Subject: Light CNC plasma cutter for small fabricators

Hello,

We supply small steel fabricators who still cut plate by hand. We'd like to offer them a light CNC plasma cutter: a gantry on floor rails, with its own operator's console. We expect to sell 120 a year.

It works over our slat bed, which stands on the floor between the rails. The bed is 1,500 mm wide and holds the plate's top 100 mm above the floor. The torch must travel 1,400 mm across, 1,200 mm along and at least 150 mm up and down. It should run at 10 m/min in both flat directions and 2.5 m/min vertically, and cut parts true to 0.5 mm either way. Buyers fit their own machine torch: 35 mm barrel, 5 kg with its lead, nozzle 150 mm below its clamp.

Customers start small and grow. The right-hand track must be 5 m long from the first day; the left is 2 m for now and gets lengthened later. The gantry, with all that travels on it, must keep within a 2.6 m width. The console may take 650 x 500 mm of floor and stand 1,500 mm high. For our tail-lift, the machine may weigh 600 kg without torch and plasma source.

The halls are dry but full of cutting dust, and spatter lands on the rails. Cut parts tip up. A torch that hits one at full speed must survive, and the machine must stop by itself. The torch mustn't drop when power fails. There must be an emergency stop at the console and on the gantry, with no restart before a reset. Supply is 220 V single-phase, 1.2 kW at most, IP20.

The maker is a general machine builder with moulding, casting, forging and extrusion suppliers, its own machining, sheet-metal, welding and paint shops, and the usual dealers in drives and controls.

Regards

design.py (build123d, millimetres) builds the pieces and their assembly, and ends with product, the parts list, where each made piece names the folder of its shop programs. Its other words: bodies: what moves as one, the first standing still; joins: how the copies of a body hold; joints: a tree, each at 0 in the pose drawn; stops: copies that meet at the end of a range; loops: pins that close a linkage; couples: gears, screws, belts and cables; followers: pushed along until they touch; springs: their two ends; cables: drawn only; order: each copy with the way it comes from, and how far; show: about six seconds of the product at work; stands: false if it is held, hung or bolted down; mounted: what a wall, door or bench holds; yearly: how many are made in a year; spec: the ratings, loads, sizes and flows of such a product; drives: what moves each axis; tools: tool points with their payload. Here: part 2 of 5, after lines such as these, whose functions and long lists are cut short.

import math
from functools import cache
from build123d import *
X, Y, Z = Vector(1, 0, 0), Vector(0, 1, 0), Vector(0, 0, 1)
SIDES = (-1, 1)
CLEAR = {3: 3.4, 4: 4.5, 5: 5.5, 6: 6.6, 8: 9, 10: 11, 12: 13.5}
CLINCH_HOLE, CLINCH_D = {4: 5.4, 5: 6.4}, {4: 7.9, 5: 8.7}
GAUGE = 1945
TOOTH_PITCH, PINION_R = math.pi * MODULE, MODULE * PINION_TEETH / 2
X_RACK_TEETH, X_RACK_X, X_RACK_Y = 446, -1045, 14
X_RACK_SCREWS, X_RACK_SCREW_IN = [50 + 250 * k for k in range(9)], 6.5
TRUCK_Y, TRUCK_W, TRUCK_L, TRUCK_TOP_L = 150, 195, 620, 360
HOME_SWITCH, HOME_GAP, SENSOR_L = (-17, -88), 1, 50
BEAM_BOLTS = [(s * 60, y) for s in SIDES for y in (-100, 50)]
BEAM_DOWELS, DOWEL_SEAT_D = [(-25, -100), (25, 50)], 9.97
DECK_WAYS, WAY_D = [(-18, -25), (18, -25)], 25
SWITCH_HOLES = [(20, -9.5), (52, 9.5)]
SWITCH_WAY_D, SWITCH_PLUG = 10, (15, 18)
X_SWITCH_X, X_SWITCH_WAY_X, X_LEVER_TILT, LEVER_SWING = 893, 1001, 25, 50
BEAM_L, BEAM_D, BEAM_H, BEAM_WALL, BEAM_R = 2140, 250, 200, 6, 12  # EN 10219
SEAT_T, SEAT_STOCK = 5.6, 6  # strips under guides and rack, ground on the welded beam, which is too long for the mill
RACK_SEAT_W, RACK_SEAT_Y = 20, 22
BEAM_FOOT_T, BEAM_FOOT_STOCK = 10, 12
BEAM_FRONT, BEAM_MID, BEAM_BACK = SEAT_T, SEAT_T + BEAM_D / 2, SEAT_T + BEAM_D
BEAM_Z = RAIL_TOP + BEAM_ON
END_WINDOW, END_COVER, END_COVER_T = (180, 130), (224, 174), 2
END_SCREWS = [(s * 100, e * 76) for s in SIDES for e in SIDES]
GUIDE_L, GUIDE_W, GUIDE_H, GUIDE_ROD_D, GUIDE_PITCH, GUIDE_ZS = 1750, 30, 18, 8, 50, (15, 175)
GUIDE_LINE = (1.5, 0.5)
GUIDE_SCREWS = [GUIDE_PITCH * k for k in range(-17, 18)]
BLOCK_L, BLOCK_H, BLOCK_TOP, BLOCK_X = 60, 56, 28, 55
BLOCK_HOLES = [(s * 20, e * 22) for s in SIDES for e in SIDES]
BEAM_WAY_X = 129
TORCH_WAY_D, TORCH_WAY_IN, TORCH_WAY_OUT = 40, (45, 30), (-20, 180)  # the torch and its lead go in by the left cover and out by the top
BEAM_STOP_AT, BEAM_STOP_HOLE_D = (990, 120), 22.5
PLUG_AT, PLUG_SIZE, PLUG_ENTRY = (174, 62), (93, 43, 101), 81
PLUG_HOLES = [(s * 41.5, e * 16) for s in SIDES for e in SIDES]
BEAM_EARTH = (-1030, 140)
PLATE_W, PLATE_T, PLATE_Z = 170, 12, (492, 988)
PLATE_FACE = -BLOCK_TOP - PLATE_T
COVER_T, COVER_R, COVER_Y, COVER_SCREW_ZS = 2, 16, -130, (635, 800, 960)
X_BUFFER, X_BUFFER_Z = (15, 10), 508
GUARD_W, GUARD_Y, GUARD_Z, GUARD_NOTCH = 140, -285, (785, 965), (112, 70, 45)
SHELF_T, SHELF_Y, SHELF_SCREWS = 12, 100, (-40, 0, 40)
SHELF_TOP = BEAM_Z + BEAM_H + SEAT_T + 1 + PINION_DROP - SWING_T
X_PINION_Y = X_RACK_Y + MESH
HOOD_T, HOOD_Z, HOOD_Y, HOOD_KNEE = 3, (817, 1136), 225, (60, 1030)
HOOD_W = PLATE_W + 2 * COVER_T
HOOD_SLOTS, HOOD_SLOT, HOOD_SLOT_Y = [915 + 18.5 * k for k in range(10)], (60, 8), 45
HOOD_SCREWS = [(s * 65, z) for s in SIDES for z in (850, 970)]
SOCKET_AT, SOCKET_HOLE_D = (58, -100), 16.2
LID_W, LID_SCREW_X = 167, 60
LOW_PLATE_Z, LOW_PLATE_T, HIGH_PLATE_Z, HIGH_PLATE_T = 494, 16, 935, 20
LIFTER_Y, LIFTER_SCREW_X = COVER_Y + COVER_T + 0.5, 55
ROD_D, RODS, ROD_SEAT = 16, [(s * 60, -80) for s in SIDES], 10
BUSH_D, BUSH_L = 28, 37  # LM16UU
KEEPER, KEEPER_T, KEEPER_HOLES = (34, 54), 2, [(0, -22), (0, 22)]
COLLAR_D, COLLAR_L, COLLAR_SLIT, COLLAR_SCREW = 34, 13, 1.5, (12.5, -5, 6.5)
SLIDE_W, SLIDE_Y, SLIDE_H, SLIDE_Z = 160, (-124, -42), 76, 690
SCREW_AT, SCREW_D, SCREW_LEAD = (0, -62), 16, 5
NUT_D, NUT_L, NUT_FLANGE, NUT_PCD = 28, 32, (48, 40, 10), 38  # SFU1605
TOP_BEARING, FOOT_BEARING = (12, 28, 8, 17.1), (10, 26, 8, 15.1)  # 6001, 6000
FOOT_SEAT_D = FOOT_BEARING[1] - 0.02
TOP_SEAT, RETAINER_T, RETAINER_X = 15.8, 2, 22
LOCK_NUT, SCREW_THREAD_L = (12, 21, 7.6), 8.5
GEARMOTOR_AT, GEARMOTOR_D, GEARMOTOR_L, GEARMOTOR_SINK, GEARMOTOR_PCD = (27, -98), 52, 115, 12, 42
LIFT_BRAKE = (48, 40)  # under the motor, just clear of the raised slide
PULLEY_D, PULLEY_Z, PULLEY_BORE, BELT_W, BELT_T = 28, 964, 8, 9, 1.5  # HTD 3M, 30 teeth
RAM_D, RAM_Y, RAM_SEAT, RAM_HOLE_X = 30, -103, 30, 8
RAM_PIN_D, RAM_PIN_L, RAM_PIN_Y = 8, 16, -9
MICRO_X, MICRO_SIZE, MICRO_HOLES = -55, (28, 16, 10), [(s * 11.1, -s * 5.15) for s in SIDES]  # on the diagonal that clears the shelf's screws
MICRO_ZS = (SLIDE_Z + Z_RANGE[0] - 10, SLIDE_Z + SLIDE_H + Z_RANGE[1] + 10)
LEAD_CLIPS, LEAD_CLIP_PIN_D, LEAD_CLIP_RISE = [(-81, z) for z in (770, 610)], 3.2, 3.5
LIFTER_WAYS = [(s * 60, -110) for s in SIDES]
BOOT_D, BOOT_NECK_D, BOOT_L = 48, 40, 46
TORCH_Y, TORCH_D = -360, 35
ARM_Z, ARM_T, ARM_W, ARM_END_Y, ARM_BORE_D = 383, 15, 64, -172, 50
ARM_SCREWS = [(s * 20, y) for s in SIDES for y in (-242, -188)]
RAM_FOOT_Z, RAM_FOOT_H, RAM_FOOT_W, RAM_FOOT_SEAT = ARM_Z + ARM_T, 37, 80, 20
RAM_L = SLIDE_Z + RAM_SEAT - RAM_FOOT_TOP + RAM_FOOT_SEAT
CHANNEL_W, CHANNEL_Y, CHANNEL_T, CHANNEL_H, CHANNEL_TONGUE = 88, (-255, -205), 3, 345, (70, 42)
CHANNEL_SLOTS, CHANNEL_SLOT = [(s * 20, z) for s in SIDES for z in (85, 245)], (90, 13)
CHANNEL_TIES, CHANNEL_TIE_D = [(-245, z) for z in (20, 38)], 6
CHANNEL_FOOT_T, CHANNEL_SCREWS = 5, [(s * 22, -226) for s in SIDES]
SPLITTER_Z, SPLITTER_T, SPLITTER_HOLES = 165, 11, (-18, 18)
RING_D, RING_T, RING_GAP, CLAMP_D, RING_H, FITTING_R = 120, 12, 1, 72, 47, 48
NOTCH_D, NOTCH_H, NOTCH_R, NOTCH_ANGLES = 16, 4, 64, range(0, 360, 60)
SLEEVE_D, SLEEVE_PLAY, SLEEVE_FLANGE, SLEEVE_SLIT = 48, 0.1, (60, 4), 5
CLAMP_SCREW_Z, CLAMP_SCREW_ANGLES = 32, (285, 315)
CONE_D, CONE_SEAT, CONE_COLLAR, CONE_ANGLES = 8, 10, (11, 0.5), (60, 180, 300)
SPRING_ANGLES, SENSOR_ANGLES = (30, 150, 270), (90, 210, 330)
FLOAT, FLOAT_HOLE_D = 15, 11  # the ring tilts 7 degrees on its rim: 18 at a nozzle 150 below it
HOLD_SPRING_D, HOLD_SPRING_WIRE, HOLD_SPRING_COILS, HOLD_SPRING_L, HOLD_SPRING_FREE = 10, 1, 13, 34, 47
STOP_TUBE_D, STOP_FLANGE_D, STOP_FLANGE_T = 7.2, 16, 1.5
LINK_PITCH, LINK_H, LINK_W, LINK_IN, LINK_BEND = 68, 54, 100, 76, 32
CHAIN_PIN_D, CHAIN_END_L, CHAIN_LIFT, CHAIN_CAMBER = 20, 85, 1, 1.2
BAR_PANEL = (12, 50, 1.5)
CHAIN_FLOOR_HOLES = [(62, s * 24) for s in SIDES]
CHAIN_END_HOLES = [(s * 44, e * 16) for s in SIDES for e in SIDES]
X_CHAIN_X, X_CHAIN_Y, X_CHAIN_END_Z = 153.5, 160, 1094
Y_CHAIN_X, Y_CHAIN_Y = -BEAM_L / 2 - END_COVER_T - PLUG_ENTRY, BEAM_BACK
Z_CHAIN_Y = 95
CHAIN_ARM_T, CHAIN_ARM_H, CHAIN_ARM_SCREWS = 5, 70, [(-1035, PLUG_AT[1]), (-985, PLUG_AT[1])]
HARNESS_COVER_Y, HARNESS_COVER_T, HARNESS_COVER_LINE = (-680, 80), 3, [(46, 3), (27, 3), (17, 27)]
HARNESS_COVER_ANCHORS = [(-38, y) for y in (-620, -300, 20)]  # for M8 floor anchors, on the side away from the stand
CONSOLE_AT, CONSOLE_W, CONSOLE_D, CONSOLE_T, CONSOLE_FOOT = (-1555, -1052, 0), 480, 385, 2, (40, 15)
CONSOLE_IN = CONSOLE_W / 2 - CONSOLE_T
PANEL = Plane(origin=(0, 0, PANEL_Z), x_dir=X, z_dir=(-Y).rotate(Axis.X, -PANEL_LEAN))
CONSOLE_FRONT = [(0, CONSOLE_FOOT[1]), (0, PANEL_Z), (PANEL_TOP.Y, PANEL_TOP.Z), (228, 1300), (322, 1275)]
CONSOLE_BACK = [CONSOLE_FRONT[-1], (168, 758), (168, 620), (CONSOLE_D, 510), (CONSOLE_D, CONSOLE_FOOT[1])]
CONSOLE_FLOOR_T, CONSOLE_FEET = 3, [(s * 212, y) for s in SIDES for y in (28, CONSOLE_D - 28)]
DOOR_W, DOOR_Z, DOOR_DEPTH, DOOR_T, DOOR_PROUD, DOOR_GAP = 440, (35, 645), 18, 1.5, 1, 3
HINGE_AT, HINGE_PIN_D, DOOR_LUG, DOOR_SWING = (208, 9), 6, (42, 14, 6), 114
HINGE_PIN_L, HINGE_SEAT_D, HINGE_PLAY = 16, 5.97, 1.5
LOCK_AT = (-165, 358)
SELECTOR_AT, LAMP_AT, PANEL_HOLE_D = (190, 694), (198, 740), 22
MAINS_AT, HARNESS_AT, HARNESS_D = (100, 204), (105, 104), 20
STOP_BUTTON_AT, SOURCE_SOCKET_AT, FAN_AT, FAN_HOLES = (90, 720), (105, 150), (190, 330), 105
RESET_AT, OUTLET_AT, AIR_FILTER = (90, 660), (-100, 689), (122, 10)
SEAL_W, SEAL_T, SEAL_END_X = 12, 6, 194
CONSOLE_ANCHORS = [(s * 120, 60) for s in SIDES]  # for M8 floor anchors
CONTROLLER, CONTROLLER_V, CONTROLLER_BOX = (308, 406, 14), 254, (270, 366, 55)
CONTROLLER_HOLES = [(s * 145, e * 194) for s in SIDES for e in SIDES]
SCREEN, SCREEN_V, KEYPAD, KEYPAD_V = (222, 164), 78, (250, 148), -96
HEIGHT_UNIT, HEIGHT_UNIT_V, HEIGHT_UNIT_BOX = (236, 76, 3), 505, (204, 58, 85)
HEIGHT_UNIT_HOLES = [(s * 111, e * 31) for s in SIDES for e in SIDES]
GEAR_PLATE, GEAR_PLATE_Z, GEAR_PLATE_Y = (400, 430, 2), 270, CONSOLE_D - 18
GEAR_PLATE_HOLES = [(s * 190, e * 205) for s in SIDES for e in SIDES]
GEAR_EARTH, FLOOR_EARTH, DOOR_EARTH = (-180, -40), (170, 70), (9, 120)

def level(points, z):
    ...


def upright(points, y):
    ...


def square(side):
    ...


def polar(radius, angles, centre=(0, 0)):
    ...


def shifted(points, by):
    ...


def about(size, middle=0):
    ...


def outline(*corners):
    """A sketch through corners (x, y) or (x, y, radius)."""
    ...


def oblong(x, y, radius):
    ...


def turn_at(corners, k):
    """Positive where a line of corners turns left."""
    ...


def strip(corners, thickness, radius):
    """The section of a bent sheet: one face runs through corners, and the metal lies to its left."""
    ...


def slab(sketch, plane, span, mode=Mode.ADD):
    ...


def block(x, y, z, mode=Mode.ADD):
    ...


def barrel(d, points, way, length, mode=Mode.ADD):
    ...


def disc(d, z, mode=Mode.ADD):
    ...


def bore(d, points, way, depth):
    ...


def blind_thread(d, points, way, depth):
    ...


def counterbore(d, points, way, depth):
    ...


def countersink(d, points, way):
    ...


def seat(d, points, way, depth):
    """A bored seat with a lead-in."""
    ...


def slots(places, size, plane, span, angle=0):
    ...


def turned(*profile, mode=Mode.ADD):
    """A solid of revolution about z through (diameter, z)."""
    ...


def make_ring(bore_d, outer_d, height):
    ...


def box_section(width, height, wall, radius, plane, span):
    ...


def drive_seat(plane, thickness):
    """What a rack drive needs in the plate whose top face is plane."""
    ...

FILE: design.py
def make_proximity_switch():
    with BuildPart() as part:
        turned((0, 0), (8, 0), (8, 44), (6.5, 44), (6.5, SENSOR_L), (0, SENSOR_L))
    return part.part


# ---------------------------------------------------------------- beam


def under_beam(points):
    return [(s * GAUGE / 2 + x, TRUCK_Y + y, 0) for s in SIDES for x, y in points]


X_RACK_HOLES = [(X_RACK_X + x, X_RACK_Y + X_RACK_SCREW_IN) for x in X_RACK_SCREWS]


def make_beam():
    switch_holes = [(s * (X_SWITCH_X + u), BEAM_FRONT, GUIDE_ZS[1] + s * v) for s in SIDES for u, v in SWITCH_HOLES]
    top_holes = X_RACK_HOLES + [(X_CHAIN_X - u, X_CHAIN_Y + v) for u, v in CHAIN_FLOOR_HOLES]
    with BuildPart() as part:
        box_section(BEAM_D, BEAM_H, BEAM_WALL, BEAM_R, Plane.YZ.shift_origin((0, BEAM_MID, BEAM_H / 2)), about(BEAM_L))
        bore(5, [(x, BEAM_FRONT, z) for x in GUIDE_SCREWS for z in GUIDE_ZS], Y, BEAM_WALL)
        bore(4, switch_holes, Y, BEAM_WALL)
        bore(SWITCH_WAY_D, [(s * X_SWITCH_WAY_X, BEAM_FRONT, GUIDE_ZS[1]) for s in SIDES], Y, BEAM_WALL)
        bore(5, level(top_holes, BEAM_H), -Z, BEAM_WALL)
        bore(WAY_D, [(BEAM_WAY_X, X_CHAIN_Y, BEAM_H)], -Z, BEAM_WALL)
        bore(TORCH_WAY_D, level([TORCH_WAY_OUT], BEAM_H), -Z, BEAM_WALL)
        bore(6, upright(CHAIN_ARM_SCREWS, BEAM_BACK), -Y, BEAM_WALL)
        bore(4, upright([BEAM_EARTH], BEAM_BACK), -Y, BEAM_WALL)
        bore(BEAM_STOP_HOLE_D, upright([BEAM_STOP_AT], BEAM_BACK), -Y, BEAM_WALL)
        bore(12, under_beam(BEAM_BOLTS), Z, BEAM_WALL)
        bore(10, under_beam(BEAM_DOWELS), Z, BEAM_WALL)
        bore(WAY_D, under_beam(DECK_WAYS), Z, BEAM_WALL)
    return part.part


def make_guide_seat():
    """Each guide is clocked level from the rack's seat while its screws are drawn."""
    with BuildPart() as part:
        block(about(GUIDE_L), (0, SEAT_T), about(GUIDE_W))
        bore(5, [(x, 0, 0) for x in GUIDE_SCREWS], Y, SEAT_T)
    return part.part


def make_rack_seat():
    with BuildPart() as part:
        block((X_RACK_X, X_RACK_X + round(X_RACK_TEETH * TOOTH_PITCH)), about(RACK_SEAT_W, RACK_SEAT_Y), (0, SEAT_T))
        bore(5, level(X_RACK_HOLES, 0), Z, SEAT_T)
    return part.part


def make_beam_foot():
    with BuildPart() as part:
        slab(oblong(about(TRUCK_W), about(BEAM_D, BEAM_MID - TRUCK_Y), 2), Plane.XY, (0, BEAM_FOOT_T))
        bore(12, level(BEAM_BOLTS, 0), Z, BEAM_FOOT_T)
        seat(10, level(BEAM_DOWELS, 0), Z, BEAM_FOOT_T)
        bore(WAY_D, level(DECK_WAYS, 0), Z, BEAM_FOOT_T)
    return part.part


def make_end_frame():
    with BuildPart() as part:
        slab(oblong(about(BEAM_D - 2 * BEAM_WALL), about(BEAM_H - 2 * BEAM_WALL), BEAM_R - BEAM_WALL + 3), Plane.XY, (-BEAM_WALL, 0))
        slab(oblong(about(END_WINDOW[0]), about(END_WINDOW[1]), 8), Plane.XY, (-BEAM_WALL, 0), Mode.SUBTRACT)
        bore(5, level(END_SCREWS, 0), -Z, BEAM_WALL)
    return part.part


def end_cover():
    slab(oblong(about(END_COVER[0]), about(END_COVER[1]), 4), Plane.XY, (0, END_COVER_T))
    bore(CLEAR[5], level(END_SCREWS, 0), Z, END_COVER_T)


def make_end_cover():
    with BuildPart() as part:
        end_cover()
    return part.part


PLUG_ON_COVER = (BEAM_MID - PLUG_AT[0], PLUG_AT[1] - BEAM_H / 2)


def make_plug_cover():
    with BuildPart() as part:
        end_cover()
        slab(oblong(about(66, PLUG_ON_COVER[0]), about(34, PLUG_ON_COVER[1]), 3), Plane.XY, (0, END_COVER_T), Mode.SUBTRACT)
        bore(CLINCH_HOLE[4], level(shifted(PLUG_HOLES, PLUG_ON_COVER), 0), Z, END_COVER_T)
        bore(TORCH_WAY_D, level([TORCH_WAY_IN], 0), Z, END_COVER_T)
    return part.part


def make_harness_socket():
    with BuildPart() as part:
        slab(oblong(about(PLUG_SIZE[0]), about(PLUG_SIZE[1]), 4), Plane.XY, (0, 4))
        slab(oblong(about(70), about(PLUG_SIZE[1] - 2), 4), Plane.XY, (4, 29))
        block(about(62), about(30), (-10, 0))
        bore(CLEAR[4], level(PLUG_HOLES, 0), Z, 4)
    return part.part


def make_harness_plug():
    with BuildPart() as part:
        slab(oblong(about(73), about(PLUG_SIZE[1]), 5), Plane.XY, (29, PLUG_SIZE[2]))
        barrel(30, [(0, 0, PLUG_ENTRY)], -X, 54)
    return part.part


def guide_section(play=0.0):
    rod_z, rod_y = (GUIDE_W - GUIDE_ROD_D) / 2, GUIDE_ROD_D / 2 + 0.5 - GUIDE_H
    with BuildSketch() as sketch:
        with Locations((-GUIDE_H / 2, 0)):
            Rectangle(GUIDE_H + 2 * play, 2 * rod_z + 2 * play)
        with Locations((rod_y, -rod_z), (rod_y, rod_z)):
            Circle(GUIDE_ROD_D / 2 + play)
    return sketch.sketch


def make_guide():
    with BuildPart() as part:
        slab(guide_section(), Plane.YZ, about(GUIDE_L))
        block(about(GUIDE_L), (-GUIDE_H, GUIDE_LINE[1] - GUIDE_H), about(GUIDE_LINE[0]), Mode.SUBTRACT)
        counterbore(5, [(x, -GUIDE_H, 0) for x in GUIDE_SCREWS], Y, GUIDE_H)
    return part.part


def make_guide_block():
    with BuildPart() as part:
        block(about(BLOCK_L), (-BLOCK_TOP, -6), about(BLOCK_H))
        slab(guide_section(0.04), Plane.YZ, about(BLOCK_L), Mode.SUBTRACT)
        bore(5, upright(BLOCK_HOLES, -BLOCK_TOP), Y, 12)
    return part.part


def chain_seat(plane, thickness):
    """Screw holes and a cable way for a chain's end piece, whose width lies along plane's x."""
    bore(CLEAR[5], [plane.from_local_coords(p) for p in CHAIN_END_HOLES], -plane.z_dir, thickness)
    slab(oblong(about(66), about(36), 8), plane, (-thickness, 0), Mode.SUBTRACT)


def make_chain_arm():
    with BuildPart() as part:
        slab(oblong((Y_CHAIN_X - 58, CHAIN_ARM_SCREWS[1][0] + 18), about(CHAIN_ARM_H, PLUG_AT[1]), 6), Plane.XZ, (-CHAIN_ARM_T, 0))
        bore(CLEAR[6], upright(CHAIN_ARM_SCREWS, 0), Y, CHAIN_ARM_T)
        chain_seat(Plane.XZ.shift_origin((Y_CHAIN_X, 0, PLUG_AT[1])), CHAIN_ARM_T)
    return part.part


# ---------------------------------------------------------------- carriage and lifter

X_DRIVE = Plane(origin=(0, X_PINION_Y, 0), x_dir=-Y, z_dir=Z)
PLATE_MID = PLATE_FACE + PLATE_T / 2
BLOCK_SCREWS = [(s * BLOCK_X + u, BEAM_Z + z + v) for z in GUIDE_ZS for s in SIDES for u, v in BLOCK_HOLES]
SHELF_HOLES = [(x, SHELF_TOP - SHELF_T / 2) for x in SHELF_SCREWS]
LIFTER_SCREWS = [(s * LIFTER_SCREW_X, z) for z in (LOW_PLATE_Z + LOW_PLATE_T / 2, HIGH_PLATE_Z + HIGH_PLATE_T / 2) for s in SIDES]
MICRO_SCREWS = [(MICRO_X + u, z + v) for z in MICRO_ZS for u, v in MICRO_HOLES]
NUT_SCREWS = polar(NUT_PCD / 2, (45, 135, 225, 315), SCREW_AT)
GEARMOTOR_SCREWS = polar(GEARMOTOR_PCD / 2, (0, 90, 180, 270), GEARMOTOR_AT)
RETAINER_SCREWS = shifted([(-RETAINER_X, 0), (RETAINER_X, 0)], SCREW_AT)
KEEPER_SCREWS = [p for rod in RODS for p in shifted(KEEPER_HOLES, rod)]
RAM_SCREWS, RAM_PIN_AT = [(s * RAM_HOLE_X, RAM_Y) for s in SIDES], (0, RAM_Y + RAM_PIN_Y)
LID_SCREWS = [(s * LID_SCREW_X, PLATE_MID) for s in SIDES]


def make_carriage_plate():
    with BuildPart() as part:
        block(about(PLATE_W), (PLATE_FACE, -BLOCK_TOP), PLATE_Z)
        counterbore(5, upright(BLOCK_SCREWS, PLATE_FACE), Y, PLATE_T)
        counterbore(6, upright(SHELF_HOLES, PLATE_FACE), Y, PLATE_T)
        counterbore(6, upright(LIFTER_SCREWS, -BLOCK_TOP), -Y, PLATE_T)
        bore(5, upright(HOOD_SCREWS, PLATE_FACE), Y, PLATE_T)
        bore(3, upright(MICRO_SCREWS, PLATE_FACE), Y, PLATE_T)
        bore(LEAD_CLIP_PIN_D, upright(LEAD_CLIPS, PLATE_FACE), Y, PLATE_T)
        blind_thread(4, level(LID_SCREWS, PLATE_Z[1]), -Z, 8)
        for s in SIDES:
            blind_thread(4, [(s * PLATE_W / 2, PLATE_MID, z) for z in (X_BUFFER_Z, *COVER_SCREW_ZS)], X * -s, 9)
    return part.part


def make_motor_shelf():
    half = PLATE_W / 2 + 2
    with BuildPart() as part:
        slab(outline((-half, -BLOCK_TOP), (half, -BLOCK_TOP), (half, SHELF_Y, 6), (-half, SHELF_Y, 6)), Plane.XY, (-SHELF_T, 0))
        drive_seat(X_DRIVE, SHELF_T)
        blind_thread(6, [(x, -BLOCK_TOP, -SHELF_T / 2) for x in SHELF_SCREWS], Y, 16)
    return part.part


def lifter_plate(thickness):
    half = PLATE_W / 2 - 0.5
    slab(outline((-half, LIFTER_Y, COVER_R), (half, LIFTER_Y, COVER_R), (half, PLATE_FACE), (-half, PLATE_FACE)), Plane.XY, (0, thickness))
    blind_thread(6, [(s * LIFTER_SCREW_X, PLATE_FACE, thickness / 2) for s in SIDES], -Y, 16)


def make_low_plate():
    with BuildPart() as part:
        lifter_plate(LOW_PLATE_T)
        seat(ROD_D, level(RODS, LOW_PLATE_T), -Z, ROD_SEAT)
        seat(FOOT_SEAT_D, level([SCREW_AT], LOW_PLATE_T), -Z, FOOT_BEARING[2])
        bore(20, level([SCREW_AT], LOW_PLATE_T), -Z, FOOT_BEARING[2] + 0.5)
        bore(BOOT_NECK_D, [(0, RAM_Y, 0)], Z, LOW_PLATE_T)
    return part.part


def make_high_plate():
    with BuildPart() as part:
        lifter_plate(HIGH_PLATE_T)
        seat(ROD_D, level(RODS, 0), Z, ROD_SEAT)
        seat(TOP_BEARING[1], level([SCREW_AT], HIGH_PLATE_T), -Z, TOP_SEAT)
        bore(22, level([SCREW_AT], 0), Z, HIGH_PLATE_T)
        bore(GEARMOTOR_D + 1, level([GEARMOTOR_AT], 0), Z, GEARMOTOR_SINK)
        bore(20, level([GEARMOTOR_AT], 0), Z, HIGH_PLATE_T)
        bore(CLEAR[4], level(GEARMOTOR_SCREWS, 0), Z, HIGH_PLATE_T)
        blind_thread(4, level(RETAINER_SCREWS, HIGH_PLATE_T), -Z, 8)
        bore(9, level(LIFTER_WAYS, 0), Z, HIGH_PLATE_T)
    return part.part


def make_bearing_retainer():
    with BuildPart() as part:
        slab(oblong(about(2 * RETAINER_X + 14), (-10, 17), 4), Plane.XY, (0, RETAINER_T))
        disc(23, (0, RETAINER_T), Mode.SUBTRACT)
        block(about(18), (-11, 0), (0, RETAINER_T), Mode.SUBTRACT)
        bore(CLEAR[4], [(s * RETAINER_X, 0, 0) for s in SIDES], Z, RETAINER_T)
    return part.part


ROD_Z = LOW_PLATE_Z + LOW_PLATE_T - ROD_SEAT
ROD_L = HIGH_PLATE_Z + ROD_SEAT - ROD_Z - 0.3


def make_guide_rod():
    with BuildPart() as part:
        disc(ROD_D, (0, ROD_L))
    return part.part


def make_stop_collar():
    with BuildPart() as part:
        disc(COLLAR_D, (0, COLLAR_L))
        disc(ROD_D, (0, COLLAR_L), Mode.SUBTRACT)
        block((0, COLLAR_D), about(COLLAR_SLIT), (0, COLLAR_L), Mode.SUBTRACT)
        bore(5, [COLLAR_SCREW], Y, COLLAR_D)
        bore(CLEAR[5], [COLLAR_SCREW], Y, -COLLAR_SCREW[1])
        bore(9, [COLLAR_SCREW], -Y, COLLAR_D)
    return part.part


def make_slide():
    with BuildPart() as part:
        slab(oblong(about(SLIDE_W), SLIDE_Y, 15), Plane.XY, (0, SLIDE_H))
        seat(BUSH_D, level(RODS, 0), Z, 2 * BUSH_L + 0.2)
        bore(ROD_D + 4, level(RODS, 0), Z, SLIDE_H)
        blind_thread(4, level(KEEPER_SCREWS, 0), Z, 8)
        bore(NUT_D, level([SCREW_AT], 0), Z, SLIDE_H)
        blind_thread(5, level(NUT_SCREWS, SLIDE_H), -Z, 12)
        seat(RAM_D, [(0, RAM_Y, 0)], Z, RAM_SEAT)
        bore(RAM_PIN_D, level([RAM_PIN_AT], RAM_SEAT), Z, RAM_PIN_L / 2 + 1)
        counterbore(6, level(RAM_SCREWS, SLIDE_H), -Z, SLIDE_H - RAM_SEAT)
    return part.part


def make_bush_keeper():
    with BuildPart() as part:
        slab(oblong(about(KEEPER[0]), about(KEEPER[1]), 6), Plane.XY, (-KEEPER_T, 0))
        disc(ROD_D + 4, (-KEEPER_T, 0), Mode.SUBTRACT)
        bore(CLEAR[4], level(KEEPER_HOLES, 0), -Z, KEEPER_T)
    return part.part


TOP_BEARING_Z = HIGH_PLATE_Z + HIGH_PLATE_T - TOP_SEAT
BEARING_TOP = TOP_BEARING_Z + 2 * TOP_BEARING[2]
FOOT_BEARING_Z = LOW_PLATE_Z + LOW_PLATE_T - FOOT_BEARING[2]


def make_ball_screw():
    """Fixed by the top bearings; its foot floats in the lower one."""
    with BuildPart() as part:
        disc(FOOT_BEARING[0] - 0.01, (FOOT_BEARING_Z + 0.5, FOOT_BEARING_Z + 9))
        disc(SCREW_D, (FOOT_BEARING_Z + 9, TOP_BEARING_Z))
        disc(TOP_BEARING[0], (TOP_BEARING_Z, BEARING_TOP + SCREW_THREAD_L))
        disc(PULLEY_BORE - 0.01, (BEARING_TOP, PULLEY_Z + 19))
        block((PULLEY_BORE / 2 - 0.5, 6), about(8), (PULLEY_Z, PULLEY_Z + 19), Mode.SUBTRACT)
    return part.part


def make_lock_nut():
    bore_d, outer_d, height = LOCK_NUT
    with BuildPart() as part:
        disc(outer_d, (0, height))
        disc(bore_d, (0, height), Mode.SUBTRACT)
        with PolarLocations(outer_d / 2, 4):
            Box(3, 3, 2 * height, mode=Mode.SUBTRACT)
    return part.part


def make_ball_nut():
    with BuildPart() as part:
        disc(NUT_FLANGE[0], (0, NUT_FLANGE[2]))
        block(about(NUT_FLANGE[0]), about(NUT_FLANGE[1]), (0, NUT_FLANGE[2]), Mode.INTERSECT)
        disc(NUT_D - 0.04, (-NUT_L, 0))
        disc(SCREW_D + 0.06, (-NUT_L, NUT_FLANGE[2]), Mode.SUBTRACT)
        bore(CLEAR[5], level(shifted(NUT_SCREWS, (-SCREW_AT[0], -SCREW_AT[1])), 0), Z, NUT_FLANGE[2])
    return part.part


def make_gearmotor():
    with BuildPart() as part:
        disc(GEARMOTOR_D, (-40, 0))
        disc(GEARMOTOR_D - 3, (-GEARMOTOR_L, -40))
        disc(LIFT_BRAKE[0], (-GEARMOTOR_L - LIFT_BRAKE[1], -GEARMOTOR_L))
        disc(19.95, (0, 3))
        disc(PULLEY_BORE + 0.1, (-10, 3), Mode.SUBTRACT)
        disc(30.1, (-GEARMOTOR_L + 9.95, -9.95), Mode.SUBTRACT)
        bore(4, level(polar(GEARMOTOR_PCD / 2, (0, 90, 180, 270)), 0), -Z, 10)
    return part.part


def make_gearmotor_shaft():
    pulley = PULLEY_Z - HIGH_PLATE_Z - GEARMOTOR_SINK
    with BuildPart() as part:
        disc(30, (10 - GEARMOTOR_L, -10))
        disc(PULLEY_BORE - 0.01, (-10, pulley + 19))
        block((PULLEY_BORE / 2 - 0.5, 6), about(8), (pulley, pulley + 19), Mode.SUBTRACT)
    return part.part


def make_pulley():
    with BuildPart() as part:
        turned((PULLEY_BORE, 0), (33, 0), (33, 1), (PULLEY_D, 1), (PULLEY_D, BELT_W + 2), (33, BELT_W + 2), (33, BELT_W + 3), (19, BELT_W + 3), (19, 20), (PULLEY_BORE, 20))
        bore(4, [(0, 0, 16)], X, 10)
    return part.part


def make_belt():
    with BuildPart() as part:
        with BuildSketch():
            for d, mode in ((PULLEY_D + 2 * BELT_T, Mode.ADD), (PULLEY_D, Mode.SUBTRACT)):
                SlotCenterPoint((Vector(SCREW_AT) + Vector(GEARMOTOR_AT)) / 2, SCREW_AT, d, mode=mode)
        extrude(amount=BELT_W)
    return part.part


def ram_profile():
    d = RAM_D - 0.04
    return [(d - 1.6, RAM_L), (d, RAM_L - 0.8), (d, 0.8), (d - 1.6, 0)]


def make_ram():
    with BuildPart() as part:
        turned((0, RAM_L), *ram_profile(), (0, 0))
        for z, way in ((0, Z), (RAM_L, -Z)):
            blind_thread(6, [(s * RAM_HOLE_X, 0, z) for s in SIDES], way, 16)
            bore(RAM_PIN_D, [(0, RAM_PIN_Y, z)], way, RAM_PIN_L / 2)
    return part.part


def make_ram_boot():
    """Fixed in the low plate; the ram slides through its lip."""
    folds = [(BOOT_D - 8 * (k % 2), -4 - k * (BOOT_L - 4) / 14) for k in range(15)]
    with BuildPart() as part:
        turned((RAM_D + 3, LOW_PLATE_T), (BOOT_NECK_D + 0.04, LOW_PLATE_T), (BOOT_NECK_D + 0.04, 0), (BOOT_D, 0), *folds, (RAM_D, -BOOT_L), (RAM_D, 2 - BOOT_L), (RAM_D + 3, 4 - BOOT_L))
    return part.part


def make_micro_switch():
    with BuildPart() as part:
        block(about(MICRO_SIZE[0]), about(MICRO_SIZE[1]), (0, MICRO_SIZE[2]))
        block(about(3.1), (0, 8), about(3.1, 6), Mode.SUBTRACT)
        block(about(6.1), (0.5, 6.05), about(6.1, 6), Mode.SUBTRACT)
        bore(CLEAR[3], level(MICRO_HOLES, 0), Z, MICRO_SIZE[2])
    return part.part


def make_micro_plunger():
    with BuildPart() as part:
        block(about(3), (6, 12), about(3, 6))
        block(about(6), (3.5, 6), about(6, 6))
    return part.part


def make_lead_clip():
    stem, grip = LEAD_CLIP_PIN_D - 0.1, PLATE_T + 0.05
    with BuildPart() as part:
        block(about(6), about(10), (0, LEAD_CLIP_RISE + 3))
        bore(3.2, [(0, -5, LEAD_CLIP_RISE)], Y, 10)
        turned((0, 0), (stem, 0), (stem, -grip), (stem + 0.9, -grip), (stem - 0.9, -grip - 2.5), (0, -grip - 2.5))
        block(about(6), about(1), (-grip - 3, -2), Mode.SUBTRACT)
    return part.part


def make_lifter_cover():
    half = HOOD_W / 2
    with BuildPart() as part:
        slab(strip([(-half, -BLOCK_TOP), (-half, COVER_Y), (half, COVER_Y), (half, -BLOCK_TOP)], COVER_T, COVER_R), Plane.XY, PLATE_Z)
        bore(CLEAR[4], [(-half, PLATE_MID, z) for z in (X_BUFFER_Z, *COVER_SCREW_ZS)], X, HOOD_W)
    return part.part


def make_lifter_lid():
    """Lifts out between the hood's cheeks, and bares the belt."""
    half, back = LID_W / 2, -BLOCK_TOP - 0.5
    with BuildPart() as part:
        slab(outline((-half, COVER_Y, 15), (half, COVER_Y, 15), (half, back, 1), (-half, back, 1)), Plane.XY, (0, COVER_T))
        bore(SOCKET_HOLE_D, level([SOCKET_AT], 0), Z, COVER_T)
        bore(CLEAR[4], level(LID_SCREWS, 0), Z, COVER_T)
    return part.part


def make_round_connector():
    with BuildPart() as part:
        turned((0, -12), (16, -12), (16, 0), (21, 0), (21, 2), (18, 2), (18, 16), (15, 16), (15, 30), (11, 34), (0, 34))
    return part.part


def make_chain_guard():
    half, (low, high, rise) = GUARD_W / 2, GUARD_NOTCH
    with BuildPart() as part:
        slab(strip([(-half, GUARD_Y), (half, GUARD_Y), (half, COVER_Y)], COVER_T, COVER_T), Plane.XY, GUARD_Z)
        notch = outline((-low / 2, GUARD_Z[0]), (low / 2, GUARD_Z[0]), (high / 2, GUARD_Z[0] + rise, 5), (-high / 2, GUARD_Z[0] + rise, 5))
        slab(notch, Plane.XZ, (-GUARD_Y - COVER_T, -GUARD_Y), Mode.SUBTRACT)
    return part.part


def make_guard_side():
    with BuildPart() as part:
        block((0, COVER_T), (GUARD_Y + COVER_T, COVER_Y), GUARD_Z)  # welded on, the guard being too deep a U for the brake
    return part.part


def hood_cheek():
    lid = PLATE_Z[1] + COVER_T + 1
    slab(outline((COVER_Y, lid), (-BLOCK_TOP, lid), (-BLOCK_TOP, HOOD_Z[0]), (HOOD_KNEE[0], HOOD_Z[0], 6), (HOOD_Y, HOOD_KNEE[1], 6), (HOOD_Y, HOOD_Z[1]), (-45, HOOD_Z[1], 6)), Plane.YZ, (-HOOD_T, 0))


def make_left_cheek():
    with BuildPart() as part:
        hood_cheek()
        slots([(HOOD_SLOT_Y, z) for z in HOOD_SLOTS], HOOD_SLOT, Plane.YZ, (-HOOD_T, 0))
    return part.part


def make_right_cheek():
    with BuildPart() as part:
        hood_cheek()
        slots([(HOOD_SLOT_Y, z) for z in HOOD_SLOTS], HOOD_SLOT, Plane.YZ, (-HOOD_T, 0))
        chain_seat(Plane.YZ.shift_origin((0, X_CHAIN_Y, X_CHAIN_END_Z)), HOOD_T)
    return part.part


def make_hood_roof():
    wall = (BLOCK_TOP - HOOD_T, BLOCK_TOP)
    with BuildPart() as part:
        slab(strip([(HOOD_Y, HOOD_Z[1]), (-BLOCK_TOP, HOOD_Z[1]), (-BLOCK_TOP, HOOD_Z[0])], HOOD_T, HOOD_T), Plane.YZ, about(HOOD_W - 2 * HOOD_T))
        slab(oblong(about(144), (1078, 1096), 6), Plane.XZ, wall, Mode.SUBTRACT)
        slab(oblong(about(104), (1020, 1090), 6), Plane.XZ, wall, Mode.SUBTRACT)
        bore(CLEAR[5], upright(HOOD_SCREWS, -BLOCK_TOP), Y, HOOD_T)
        chain_seat(Plane.XY.offset(HOOD_Z[1]).shift_origin((0, Z_CHAIN_Y, HOOD_Z[1])), HOOD_T)
    return part.part


# ---------------------------------------------------------------- ram foot, channel and torch holder


def make_ram_foot():
    half, neck = RAM_FOOT_W / 2, RAM_D / 2 + 6
    with BuildPart() as part:
        slab(outline((-half, CHANNEL_Y[0] - 3, 4), (half, CHANNEL_Y[0] - 3, 4), (half, -175, 12), (neck, -150, 12), (neck, RAM_Y), (-neck, RAM_Y), (-neck, -150, 12), (-half, -175, 12)), Plane.XY, (0, RAM_FOOT_H))
        barrel(2 * neck, [(0, RAM_Y, 0)], Z, RAM_FOOT_H)
        seat(RAM_D, [(0, RAM_Y, RAM_FOOT_H)], -Z, RAM_FOOT_SEAT)
        bore(RAM_PIN_D, level([RAM_PIN_AT], RAM_FOOT_H - RAM_FOOT_SEAT), -Z, RAM_PIN_L / 2 + 1)
        counterbore(6, level(RAM_SCREWS, 0), Z, RAM_FOOT_H)
        blind_thread(6, level(ARM_SCREWS, 0), Z, 14)
        blind_thread(6, level(CHANNEL_SCREWS, RAM_FOOT_H), -Z, 14)
    return part.part


CHANNEL_CHAIN_Z = CHANNEL_H + CHAIN_END_L - CHAIN_FLOOR_HOLES[0][0]


def make_chain_channel():
    half, (front, back) = CHANNEL_W / 2, CHANNEL_Y
    with BuildPart() as part:
        slab(strip([(half, front), (half, back), (-half, back), (-half, front)], CHANNEL_T, CHANNEL_T), Plane.XY, (0, CHANNEL_H))
        block(about(CHANNEL_TONGUE[0]), (back - CHANNEL_T, back), (0, CHANNEL_H + CHANNEL_TONGUE[1]))
        slots(CHANNEL_SLOTS, CHANNEL_SLOT, Plane.XZ, (-back, CHANNEL_T - back), 90)
        bore(CHANNEL_TIE_D, [(-half, *p) for p in CHANNEL_TIES], X, CHANNEL_T)
        bore(CLINCH_HOLE[5], [(v, back, CHANNEL_CHAIN_Z) for _, v in CHAIN_FLOOR_HOLES], -Y, CHANNEL_T)
        bore(CLINCH_HOLE[4], [(u, back, SPLITTER_Z) for u in SPLITTER_HOLES], -Y, CHANNEL_T)
    return part.part


def make_channel_foot():
    with BuildPart() as part:
        slab(oblong(about(CHANNEL_W - 2 * CHANNEL_T), (CHANNEL_Y[0], CHANNEL_Y[1] - CHANNEL_T), CHANNEL_T + 1), Plane.XY, (0, CHANNEL_FOOT_T))
        bore(CLEAR[6], level(CHANNEL_SCREWS, 0), Z, CHANNEL_FOOT_T)
    return part.part


def make_splitter():
    with BuildPart() as part:
        slab(oblong(about(48), about(24), 3), Plane.XY, (0, SPLITTER_T))
        bore(CLEAR[4], [(u, 0, 0) for u in SPLITTER_HOLES], Z, SPLITTER_T)
    return part.part


def make_holder_arm():
    with BuildPart() as part:
        with BuildSketch() as plan:
            Circle(RING_D / 2)
            add(oblong(about(ARM_W), (0, ARM_END_Y - TORCH_Y), 5))
            fillet([plan.vertices().sort_by_distance((s * ARM_W / 2, RING_D / 2, 0))[0] for s in SIDES], 15)
        extrude(amount=ARM_T)
        disc(ARM_BORE_D, (0, ARM_T), Mode.SUBTRACT)
        counterbore(6, level(shifted(ARM_SCREWS, (0, -TORCH_Y)), 0), Z, ARM_T)
        bore(CONE_D, level(polar(FITTING_R, CONE_ANGLES), 0), Z, ARM_T)
        bore(5, level(polar(FITTING_R, SPRING_ANGLES), 0), Z, ARM_T)
        bore(DOWEL_SEAT_D, level(polar(FITTING_R, SENSOR_ANGLES), 0), Z, ARM_T)
    return part.part


def cone_profile():
    """From the tip, by a collar that seats on the arm, to the pressed shank."""
    d, (collar_d, collar_t) = CONE_D + 0.04, CONE_COLLAR
    return [(2, collar_t + 3), (CONE_D, collar_t), (collar_d, collar_t), (collar_d, 0), (d, 0), (d, 0.5 - CONE_SEAT), (d - 1, -CONE_SEAT)]


def make_seat_cone():
    profile = cone_profile()
    with BuildPart() as part:
        turned((0, profile[0][1]), *profile, (0, profile[-1][1]))
    return part.part


def ring_profile():
    outside = [(CLAMP_D - 2, RING_H), (CLAMP_D, RING_H - 1), (CLAMP_D, RING_T), (RING_D - 2, RING_T), (RING_D, RING_T - 1), (RING_D, 0)]
    inside = [(SLEEVE_D + 1, RING_H), (SLEEVE_D, RING_H - 0.5), (SLEEVE_D, 0)]
    return outside, inside

def make_holder_ring():
    outside, inside = ring_profile()
    with BuildPart() as part:
        turned(*inside, *outside[::-1])
        bore(4, level(polar(FITTING_R, CONE_ANGLES), 0), Z, RING_T)
        countersink(CONE_D - 2 * (RING_GAP - CONE_COLLAR[1]), level(polar(FITTING_R, CONE_ANGLES), 0), Z)
        bore(FLOAT_HOLE_D, level(polar(FITTING_R, SPRING_ANGLES), 0), Z, RING_T)
        bore(NOTCH_D, level(polar(NOTCH_R, NOTCH_ANGLES), 0), Z, NOTCH_H)
        bore(8, level(polar(FITTING_R, SENSOR_ANGLES), 0), Z, RING_T)
        for way in polar(1, CLAMP_SCREW_ANGLES):
            bore(6, [(0, 0, CLAMP_SCREW_Z)], way, CLAMP_D)
    return part.part


def make_torch_sleeve():
    """Takes the 35 mm barrel of a machine torch."""
    with BuildPart() as part:
        disc(SLEEVE_D - SLEEVE_PLAY, (-RING_H, 0))
        disc(SLEEVE_FLANGE[0], (0, SLEEVE_FLANGE[1]))
        disc(TORCH_D, (-RING_H, SLEEVE_FLANGE[1]), Mode.SUBTRACT)
        block((0, SLEEVE_FLANGE[0]), about(SLEEVE_SLIT), (-RING_H, SLEEVE_FLANGE[1]), Mode.SUBTRACT)
    return part.part


def make_holder_spring():
    return make_ring(HOLD_SPRING_D - 2 * HOLD_SPRING_WIRE, HOLD_SPRING_D, HOLD_SPRING_L)


def stop_tube_profile():
    return [(STOP_TUBE_D, STOP_FLANGE_T + HOLD_SPRING_L - FLOAT), (STOP_TUBE_D, STOP_FLANGE_T), (STOP_FLANGE_D, STOP_FLANGE_T), (STOP_FLANGE_D, 0)]


def make_stop_tube():
    """Slides on the spring's screw; its flange seats the spring and spans the wide hole in the ring."""
    profile = stop_tube_profile()
    with BuildPart() as part:
        turned((CLEAR[5], profile[0][1]), *profile, (CLEAR[5], 0))
    return part.part


# ---------------------------------------------------------------- drag chains

LINK_MID = (LINK_W + LINK_IN) / 4


def link_plates(outer, span, pivot, clear_of=None):
    """A pair of side plates with a round end on the pivot, hollowed for the next link's round end."""
    for s in SIDES:
        across = (s * (LINK_MID + 0.1), s * LINK_W / 2) if outer else (s * LINK_IN / 2, s * (LINK_MID - 0.1))
        with BuildSketch() as plate:
            with Locations((sum(span) / 2, 0)):
                Rectangle(span[1] - span[0], LINK_H)
            with Locations((pivot, 0)):
                Circle(LINK_H / 2)
                Circle(CHAIN_PIN_D / 2 + (0 if outer else 0.1), mode=Mode.SUBTRACT)
            if clear_of is not None:
                with Locations((clear_of, 0)):
                    Circle(LINK_H / 2 + 0.5, mode=Mode.SUBTRACT)
        slab(plate.sketch, Plane.XZ, across)


def make_chain_link():
    with BuildPart() as part:
        link_plates(True, (0, LINK_PITCH - 14), 0, LINK_PITCH)  # short enough to stay clear of the next link well past LINK_BEND
        link_plates(False, (14, LINK_PITCH), LINK_PITCH, 0)
        for s in SIDES:
            block(about(12, LINK_PITCH / 2), (s * LINK_IN / 2, s * LINK_W / 2), about(LINK_H))
            block(about(24, LINK_PITCH / 2), about(LINK_IN), (s * (LINK_H / 2 - 6), s * LINK_H / 2))
            block(about(BAR_PANEL[0], LINK_PITCH / 2), about(BAR_PANEL[1]), (s * (LINK_H / 2 - BAR_PANEL[2]), s * LINK_H / 2), Mode.SUBTRACT)
    return part.part


def chain_end_piece(way, floor):
    """The body of an end piece, reaching from its pivot along way, with its floor's outer face at z = floor."""
    for s in SIDES:
        block((way * (LINK_H / 2 + 1), way * CHAIN_END_L), (s * LINK_IN / 2, s * LINK_W / 2), about(LINK_H))
    block((way * 42, way * CHAIN_END_L), about(LINK_W), (math.copysign(LINK_H / 2 - 6, floor), floor))
    bore(CLEAR[5], [(way * u, v, -LINK_H) for u, v in CHAIN_FLOOR_HOLES], Z, 2 * LINK_H)
    bore(5, [(way * CHAIN_END_L, y, z) for y, z in CHAIN_END_HOLES], X * -way, 14)


def make_chain_anchor():
    with BuildPart() as part:
        link_plates(False, (-40, 0), 0)
        chain_end_piece(-1, -LINK_H / 2 - CHAIN_LIFT)
    return part.part


def make_chain_end():
    with BuildPart() as part:
        link_plates(True, (0, 40), 0)
        chain_end_piece(1, LINK_H / 2)
    return part.part


def make_harness_cover():
    half = HARNESS_COVER_LINE
    with BuildPart() as part:
        slab(strip([*half, *[(-x, z) for x, z in half[::-1]]], HARNESS_COVER_T, HARNESS_COVER_T), Plane.XZ, (-HARNESS_COVER_Y[0], -HARNESS_COVER_Y[1]))
        bore(CLEAR[8], level(HARNESS_COVER_ANCHORS, 0), Z, HARNESS_COVER_T)
    return part.part


class DragChain:
    """A chain that leaves start along run, turns toward rise at its least radius, and ends at the moving pivot."""

    def __init__(self, name, links, start, run, rise, end, fixed_to, moves_with, axis):
        self.name, self.links, self.bodies, self.end, self.axis = name, links, (fixed_to, moves_with), Vector(end), axis
        self.plane = Plane(origin=start, x_dir=run, z_dir=rise)
        self.angles = self.lay(0)
        self.pivots = self.walk(self.angles)
        self.places = [self.plane.location * Pos(u, 0, v) * Rot(0, -a, 0) for (u, v), a in zip(self.pivots, [*self.angles, 180])]

    def walk(self, angles):
        pivots = [(0, 0)]
        for angle in angles:
            pivots += polar(LINK_PITCH, [angle], pivots[-1])
        return pivots

    def lay(self, travel):
        """Each link's slope once the axis has moved by travel."""
        goal = self.plane.to_local_coords(self.end + self.axis * travel)
        slopes = lambda lying, top: [max(0, min((k - lying) * LINK_BEND, top + (k + 1 - self.links) * CHAIN_CAMBER)) for k in range(self.links)]
        lying, top = self.links / 3, 175
        for _ in range(200):
            u, v = self.walk(slopes(lying, top))[-1]
            lying += (goal.X - u) / (3 * LINK_PITCH)
            top -= (goal.Z - v) / 25
        return slopes(lying, top)

    def bends(self, angles):
        return [b - a for a, b in zip([0, *angles], angles)]

    def body(self, k):
        return self.bodies[0] if k < 0 else self.bodies[1] if k == self.links else f"{self.name} link {k + 1}"

    def moved(self, travel):
        """Hinge values at that travel; one hinge in the bend and one in the free run close the loop."""
        closing = (self.angles.count(0), self.links - 3)
        return {self.body(k): round(new - old, 3) for k, (old, new) in enumerate(zip(self.bends(self.angles), self.bends(self.lay(travel)))) if k not in closing}


# ---------------------------------------------------------------- console

CONSOLE_R = CONSOLE_T
CONTROLLER_FACE = PANEL.shift_origin(PANEL.from_local_coords((0, CONTROLLER_V)))
HEIGHT_UNIT_FACE = PANEL.shift_origin(PANEL.from_local_coords((0, HEIGHT_UNIT_V)))
GEAR_FACE = Plane.XZ.offset(-GEAR_PLATE_Y).shift_origin((0, GEAR_PLATE_Y, GEAR_PLATE_Z))
DOOR_MID = sum(DOOR_Z) / 2
CAM_Z, CAM_T, CAM_SQUARE = -DOOR_DEPTH - DOOR_LUG[2] - 0.5, 2, 8


def console_side():
    line = CONSOLE_FRONT + CONSOLE_BACK[1:]
    sharp = (0, len(CONSOLE_FRONT) - 1, len(line) - 1)
    corners = [p if k in sharp else (*p, CONSOLE_R + CONSOLE_T * (turn_at(line, k) < 0)) for k, p in enumerate(line)]
    slab(outline(*corners[::-1]), Plane.YZ, (0, CONSOLE_T))


def make_console_right():
    with BuildPart() as part:
        console_side()
        bore(20.4, [(0, *MAINS_AT)], X, CONSOLE_T)
        bore(40.4, [(0, *HARNESS_AT)], X, CONSOLE_T)
    return part.part


def grille(centre, plane, span):
    for k in range(-4, 5):
        slots([(centre[0], centre[1] + 11 * k)], (round(2 * math.sqrt(55 ** 2 - (11 * k) ** 2)), 7), plane, span)


def make_console_left():
    with BuildPart() as part:
        console_side()
        bore(PANEL_HOLE_D + 0.4, [(0, *STOP_BUTTON_AT), (0, *RESET_AT)], X, CONSOLE_T)
        bore(SOCKET_HOLE_D, [(0, *SOURCE_SOCKET_AT)], X, CONSOLE_T)
        bore(CLEAR[4], [(0, *p) for p in shifted(square(FAN_HOLES), FAN_AT)], X, CONSOLE_T)
        grille(FAN_AT, Plane.YZ, (0, CONSOLE_T))
    return part.part


def make_console_front():
    with BuildPart() as part:
        slab(strip(CONSOLE_FRONT[::-1], CONSOLE_T, CONSOLE_R), Plane.YZ, about(2 * CONSOLE_IN))
        slab(oblong(about(DOOR_W + 2 * DOOR_GAP), (DOOR_Z[0] - DOOR_GAP, DOOR_Z[1] + DOOR_GAP), 2), Plane.XZ, (-CONSOLE_T, 0), Mode.SUBTRACT)
        bore(PANEL_HOLE_D + 0.4, upright([SELECTOR_AT], 0), Y, CONSOLE_T)
        bore(8.2, upright([LAMP_AT], 0), Y, CONSOLE_T)
        for face, box, holes in ((CONTROLLER_FACE, CONTROLLER_BOX, CONTROLLER_HOLES), (HEIGHT_UNIT_FACE, HEIGHT_UNIT_BOX, HEIGHT_UNIT_HOLES)):
            slab(oblong(about(box[0] + 3), about(box[1] + 3), 2), face, (-CONSOLE_T - 1, 1), Mode.SUBTRACT)
            bore(CLINCH_HOLE[4], [face.from_local_coords((*p, 1)) for p in holes], -face.z_dir, CONSOLE_T + 2)
    return part.part


def make_console_back():
    top, neck = Vector(CONSOLE_BACK[0]), Vector(CONSOLE_BACK[1])
    under_roof = top + (neck - top).normalized() * (CONSOLE_T + 0.1)
    with BuildPart() as part:
        slab(strip([*CONSOLE_BACK[:0:-1], (under_roof.X, under_roof.Y)], CONSOLE_T, CONSOLE_R), Plane.YZ, about(2 * CONSOLE_IN))
        bore(7.1, upright(shifted(GEAR_PLATE_HOLES, (0, GEAR_PLATE_Z)), CONSOLE_D), -Y, CONSOLE_T)
        grille(OUTLET_AT, Plane.XZ, (-neck.X, CONSOLE_T - neck.X))
        bore(CLINCH_HOLE[4], upright(shifted(square(FAN_HOLES), OUTLET_AT), neck.X), -Y, CONSOLE_T)
    return part.part


def make_console_floor():
    with BuildPart() as part:
        block(about(2 * CONSOLE_IN), (CONSOLE_T, CONSOLE_D - CONSOLE_T), (0, CONSOLE_FLOOR_T))
        bore(6, level(CONSOLE_FEET, 0), Z, CONSOLE_FLOOR_T)
        bore(8, level([HINGE_AT], 0), Z, CONSOLE_FLOOR_T)
        bore(CLEAR[8], level(CONSOLE_ANCHORS, 0), Z, CONSOLE_FLOOR_T)
        bore(4, level([FLOOR_EARTH], 0), Z, CONSOLE_FLOOR_T)
    return part.part


def make_door_lug():
    reach = CONSOLE_IN - HINGE_AT[0]
    with BuildPart() as part:
        y0, y1 = about(DOOR_LUG[1])
        slab(outline((reach - DOOR_LUG[0], y0, 3), (reach, y0), (reach, y1), (reach - DOOR_LUG[0], y1, 3)), Plane.XY, (0, DOOR_LUG[2]))
        disc(HINGE_SEAT_D, (0, DOOR_LUG[2]), Mode.SUBTRACT)
    return part.part


def make_door():
    face, back, bend = -DOOR_PROUD, DOOR_DEPTH - DOOR_PROUD, 2 * DOOR_T
    (left, right), (low, high) = about(DOOR_W), DOOR_Z
    with BuildPart() as part:
        slab(strip([(left, back), (left, face), (right, face), (right, back)], DOOR_T, DOOR_T), Plane.XY, (low + bend + 1, high - bend - 1))
        slab(strip([(back, high), (face, high), (face, low), (back, low)], DOOR_T, DOOR_T), Plane.YZ, (left + bend + 1, right - bend - 1))
        bore(HINGE_PIN_D + 0.2, [(*HINGE_AT, low)], Z, high - low)
        bore(PANEL_HOLE_D + 0.4, upright([LOCK_AT], face), Y, DOOR_T)
        bore(4, [(right, *DOOR_EARTH)], -X, DOOR_T)
    return part.part


def make_door_lock():
    with BuildPart() as part:
        slab(oblong(about(28), (-66, 22), 8), Plane.XY, (0, 6))
        slab(oblong(about(16), (-58, -14), 5), Plane.XY, (4, 6), Mode.SUBTRACT)
        disc(PANEL_HOLE_D, (CAM_Z + 0.1, 0))
        disc(12.1, (-30, 6), Mode.SUBTRACT)
        disc(17.1, (2, 6), Mode.SUBTRACT)
    return part.part


def make_lock_plug():
    with BuildPart() as part:
        disc(12, (CAM_Z, 2.05))
        disc(17, (2.05, 7))
        block(about(CAM_SQUARE), about(CAM_SQUARE), (CAM_Z - CAM_T + 0.2, CAM_Z))
        bore(5, [(0, 0, CAM_Z - CAM_T)], Z, 14)
        block(about(8), about(1.5), (4, 7), Mode.SUBTRACT)
    return part.part


def make_lock_cam():
    with BuildPart() as part:
        slab(oblong((-48, 9), about(18), 6), Plane.XY, (CAM_Z - CAM_T, CAM_Z))
        block(about(CAM_SQUARE + 0.1), about(CAM_SQUARE + 0.1), (CAM_Z - CAM_T, CAM_Z), Mode.SUBTRACT)
    return part.part


def make_selector():
    with BuildPart() as part:
        turned((0, -48), (21, -48), (21, -14), (PANEL_HOLE_D, -14), (PANEL_HOLE_D, 0), (30, 0), (30, 6), (26, 9), (0, 9))
        slab(oblong(about(7), about(22), 2), Plane.XY.rotated((0, 0, -35)), (9, 24))
    return part.part


def make_stop_button():
    with BuildPart() as part:
        turned((0, -48), (21, -48), (21, -14), (PANEL_HOLE_D, -14), (PANEL_HOLE_D, 0), (30, 0), (30, 9), (20, 9), (20, 18), (40, 18), (40, 25), (30, 30), (0, 31))
    return part.part


def make_reset_button():
    with BuildPart() as part:
        turned((0, -48), (21, -48), (21, -14), (PANEL_HOLE_D, -14), (PANEL_HOLE_D, 0), (30, 0), (30, 11), (24, 11), (24, 9), (0, 9))
    return part.part


def make_air_filter():
    side, depth = AIR_FILTER
    with BuildPart() as part:
        slab(oblong(about(side), about(side), 6), Plane.XY, (0, depth))
        grille((0, 0), Plane.XY, (depth - 3, depth))
        bore(CLEAR[4], level(square(FAN_HOLES), 0), Z, depth)
    return part.part


def make_door_seal(length):
    with BuildPart() as part:
        block((0, length), (0, SEAL_W), (0, SEAL_T))
    return part.part


def make_lamp():
    with BuildPart() as part:
        turned((0, -20), (8, -20), (8, 0), (11, 0), (11, 2), (7, 5), (0, 5))
    return part.part


def make_fan():
    with BuildPart() as part:
        slab(oblong(about(120), about(120), 6), Plane.XY, (0, 25))
        disc(114, (0, 22), Mode.SUBTRACT)
        slab(oblong(about(80), about(80), 20), Plane.XY, (22, 25), Mode.SUBTRACT)
        block(about(120), about(6), (22, 25))
        disc(42, (3, 25))
        for k in range(7):
            with Locations(Rot(0, 0, k * 360 / 7) * Pos(37, 0, 12) * Rot(30, 0, 0)):
                Box(34, 20, 1.5)
        bore(4, level(square(FAN_HOLES), 0), Z, 10)
    return part.part


def make_controller():
    width, height, bezel = CONTROLLER
    with BuildPart() as part:
        slab(oblong(about(width), about(height), 5), Plane.XY, (0, bezel))
        slab(oblong(about(SCREEN[0] + 32), (SCREEN_V - 95, SCREEN_V + 108), 4), Plane.XY, (bezel, bezel + 8))
        block(about(CONTROLLER_BOX[0]), about(CONTROLLER_BOX[1]), (-CONTROLLER_BOX[2], 0))
        block(about(SCREEN[0]), about(SCREEN[1], SCREEN_V), (bezel - 2, bezel + 8), Mode.SUBTRACT)
        slab(keypad_outline(), Plane.XY, (bezel - 4, bezel), Mode.SUBTRACT)
        slab(oblong((-112, -80), (-162, -136), 3), Plane.XY, (bezel, bezel + 3))  # USB flap
        bore(CLEAR[4], level(CONTROLLER_HOLES, 0), Z, bezel)
        bore(8, level(CONTROLLER_HOLES, bezel), -Z, 4)
    return part.part


def keypad_outline():
    (left, right), (low, high) = about(KEYPAD[0]), about(KEYPAD[1], KEYPAD_V)
    return outline((left, -126), (-70, -126), (-70, low), (right, low, 10), (right, high), (left, high))


KEYS = ([(-94 + 27 * k, -33) for k in range(8)] + [(-108 + 20 * k, -53 - 20 * r) for k in range(9) for r in range(4)]
        + [(78 + 18 * k, -64 - 20 * r) for k in range(3) for r in range(3)] + [(-54 + 21 * k, -135 - 20 * r) for k in range(4) for r in range(2)] + [(44, -135), (44, -156)])
KNOB_AT = (100, -144)


def key_sketch():
    with BuildSketch() as sketch:
        with Locations(*KEYS):
            Rectangle(14, 15)
    return sketch.sketch


def make_keypad():
    with BuildPart() as part:
        slab(keypad_outline(), Plane.XY, (1, 3))
        slab(key_sketch(), Plane.XY, (1, 3), Mode.SUBTRACT)
    return part.part
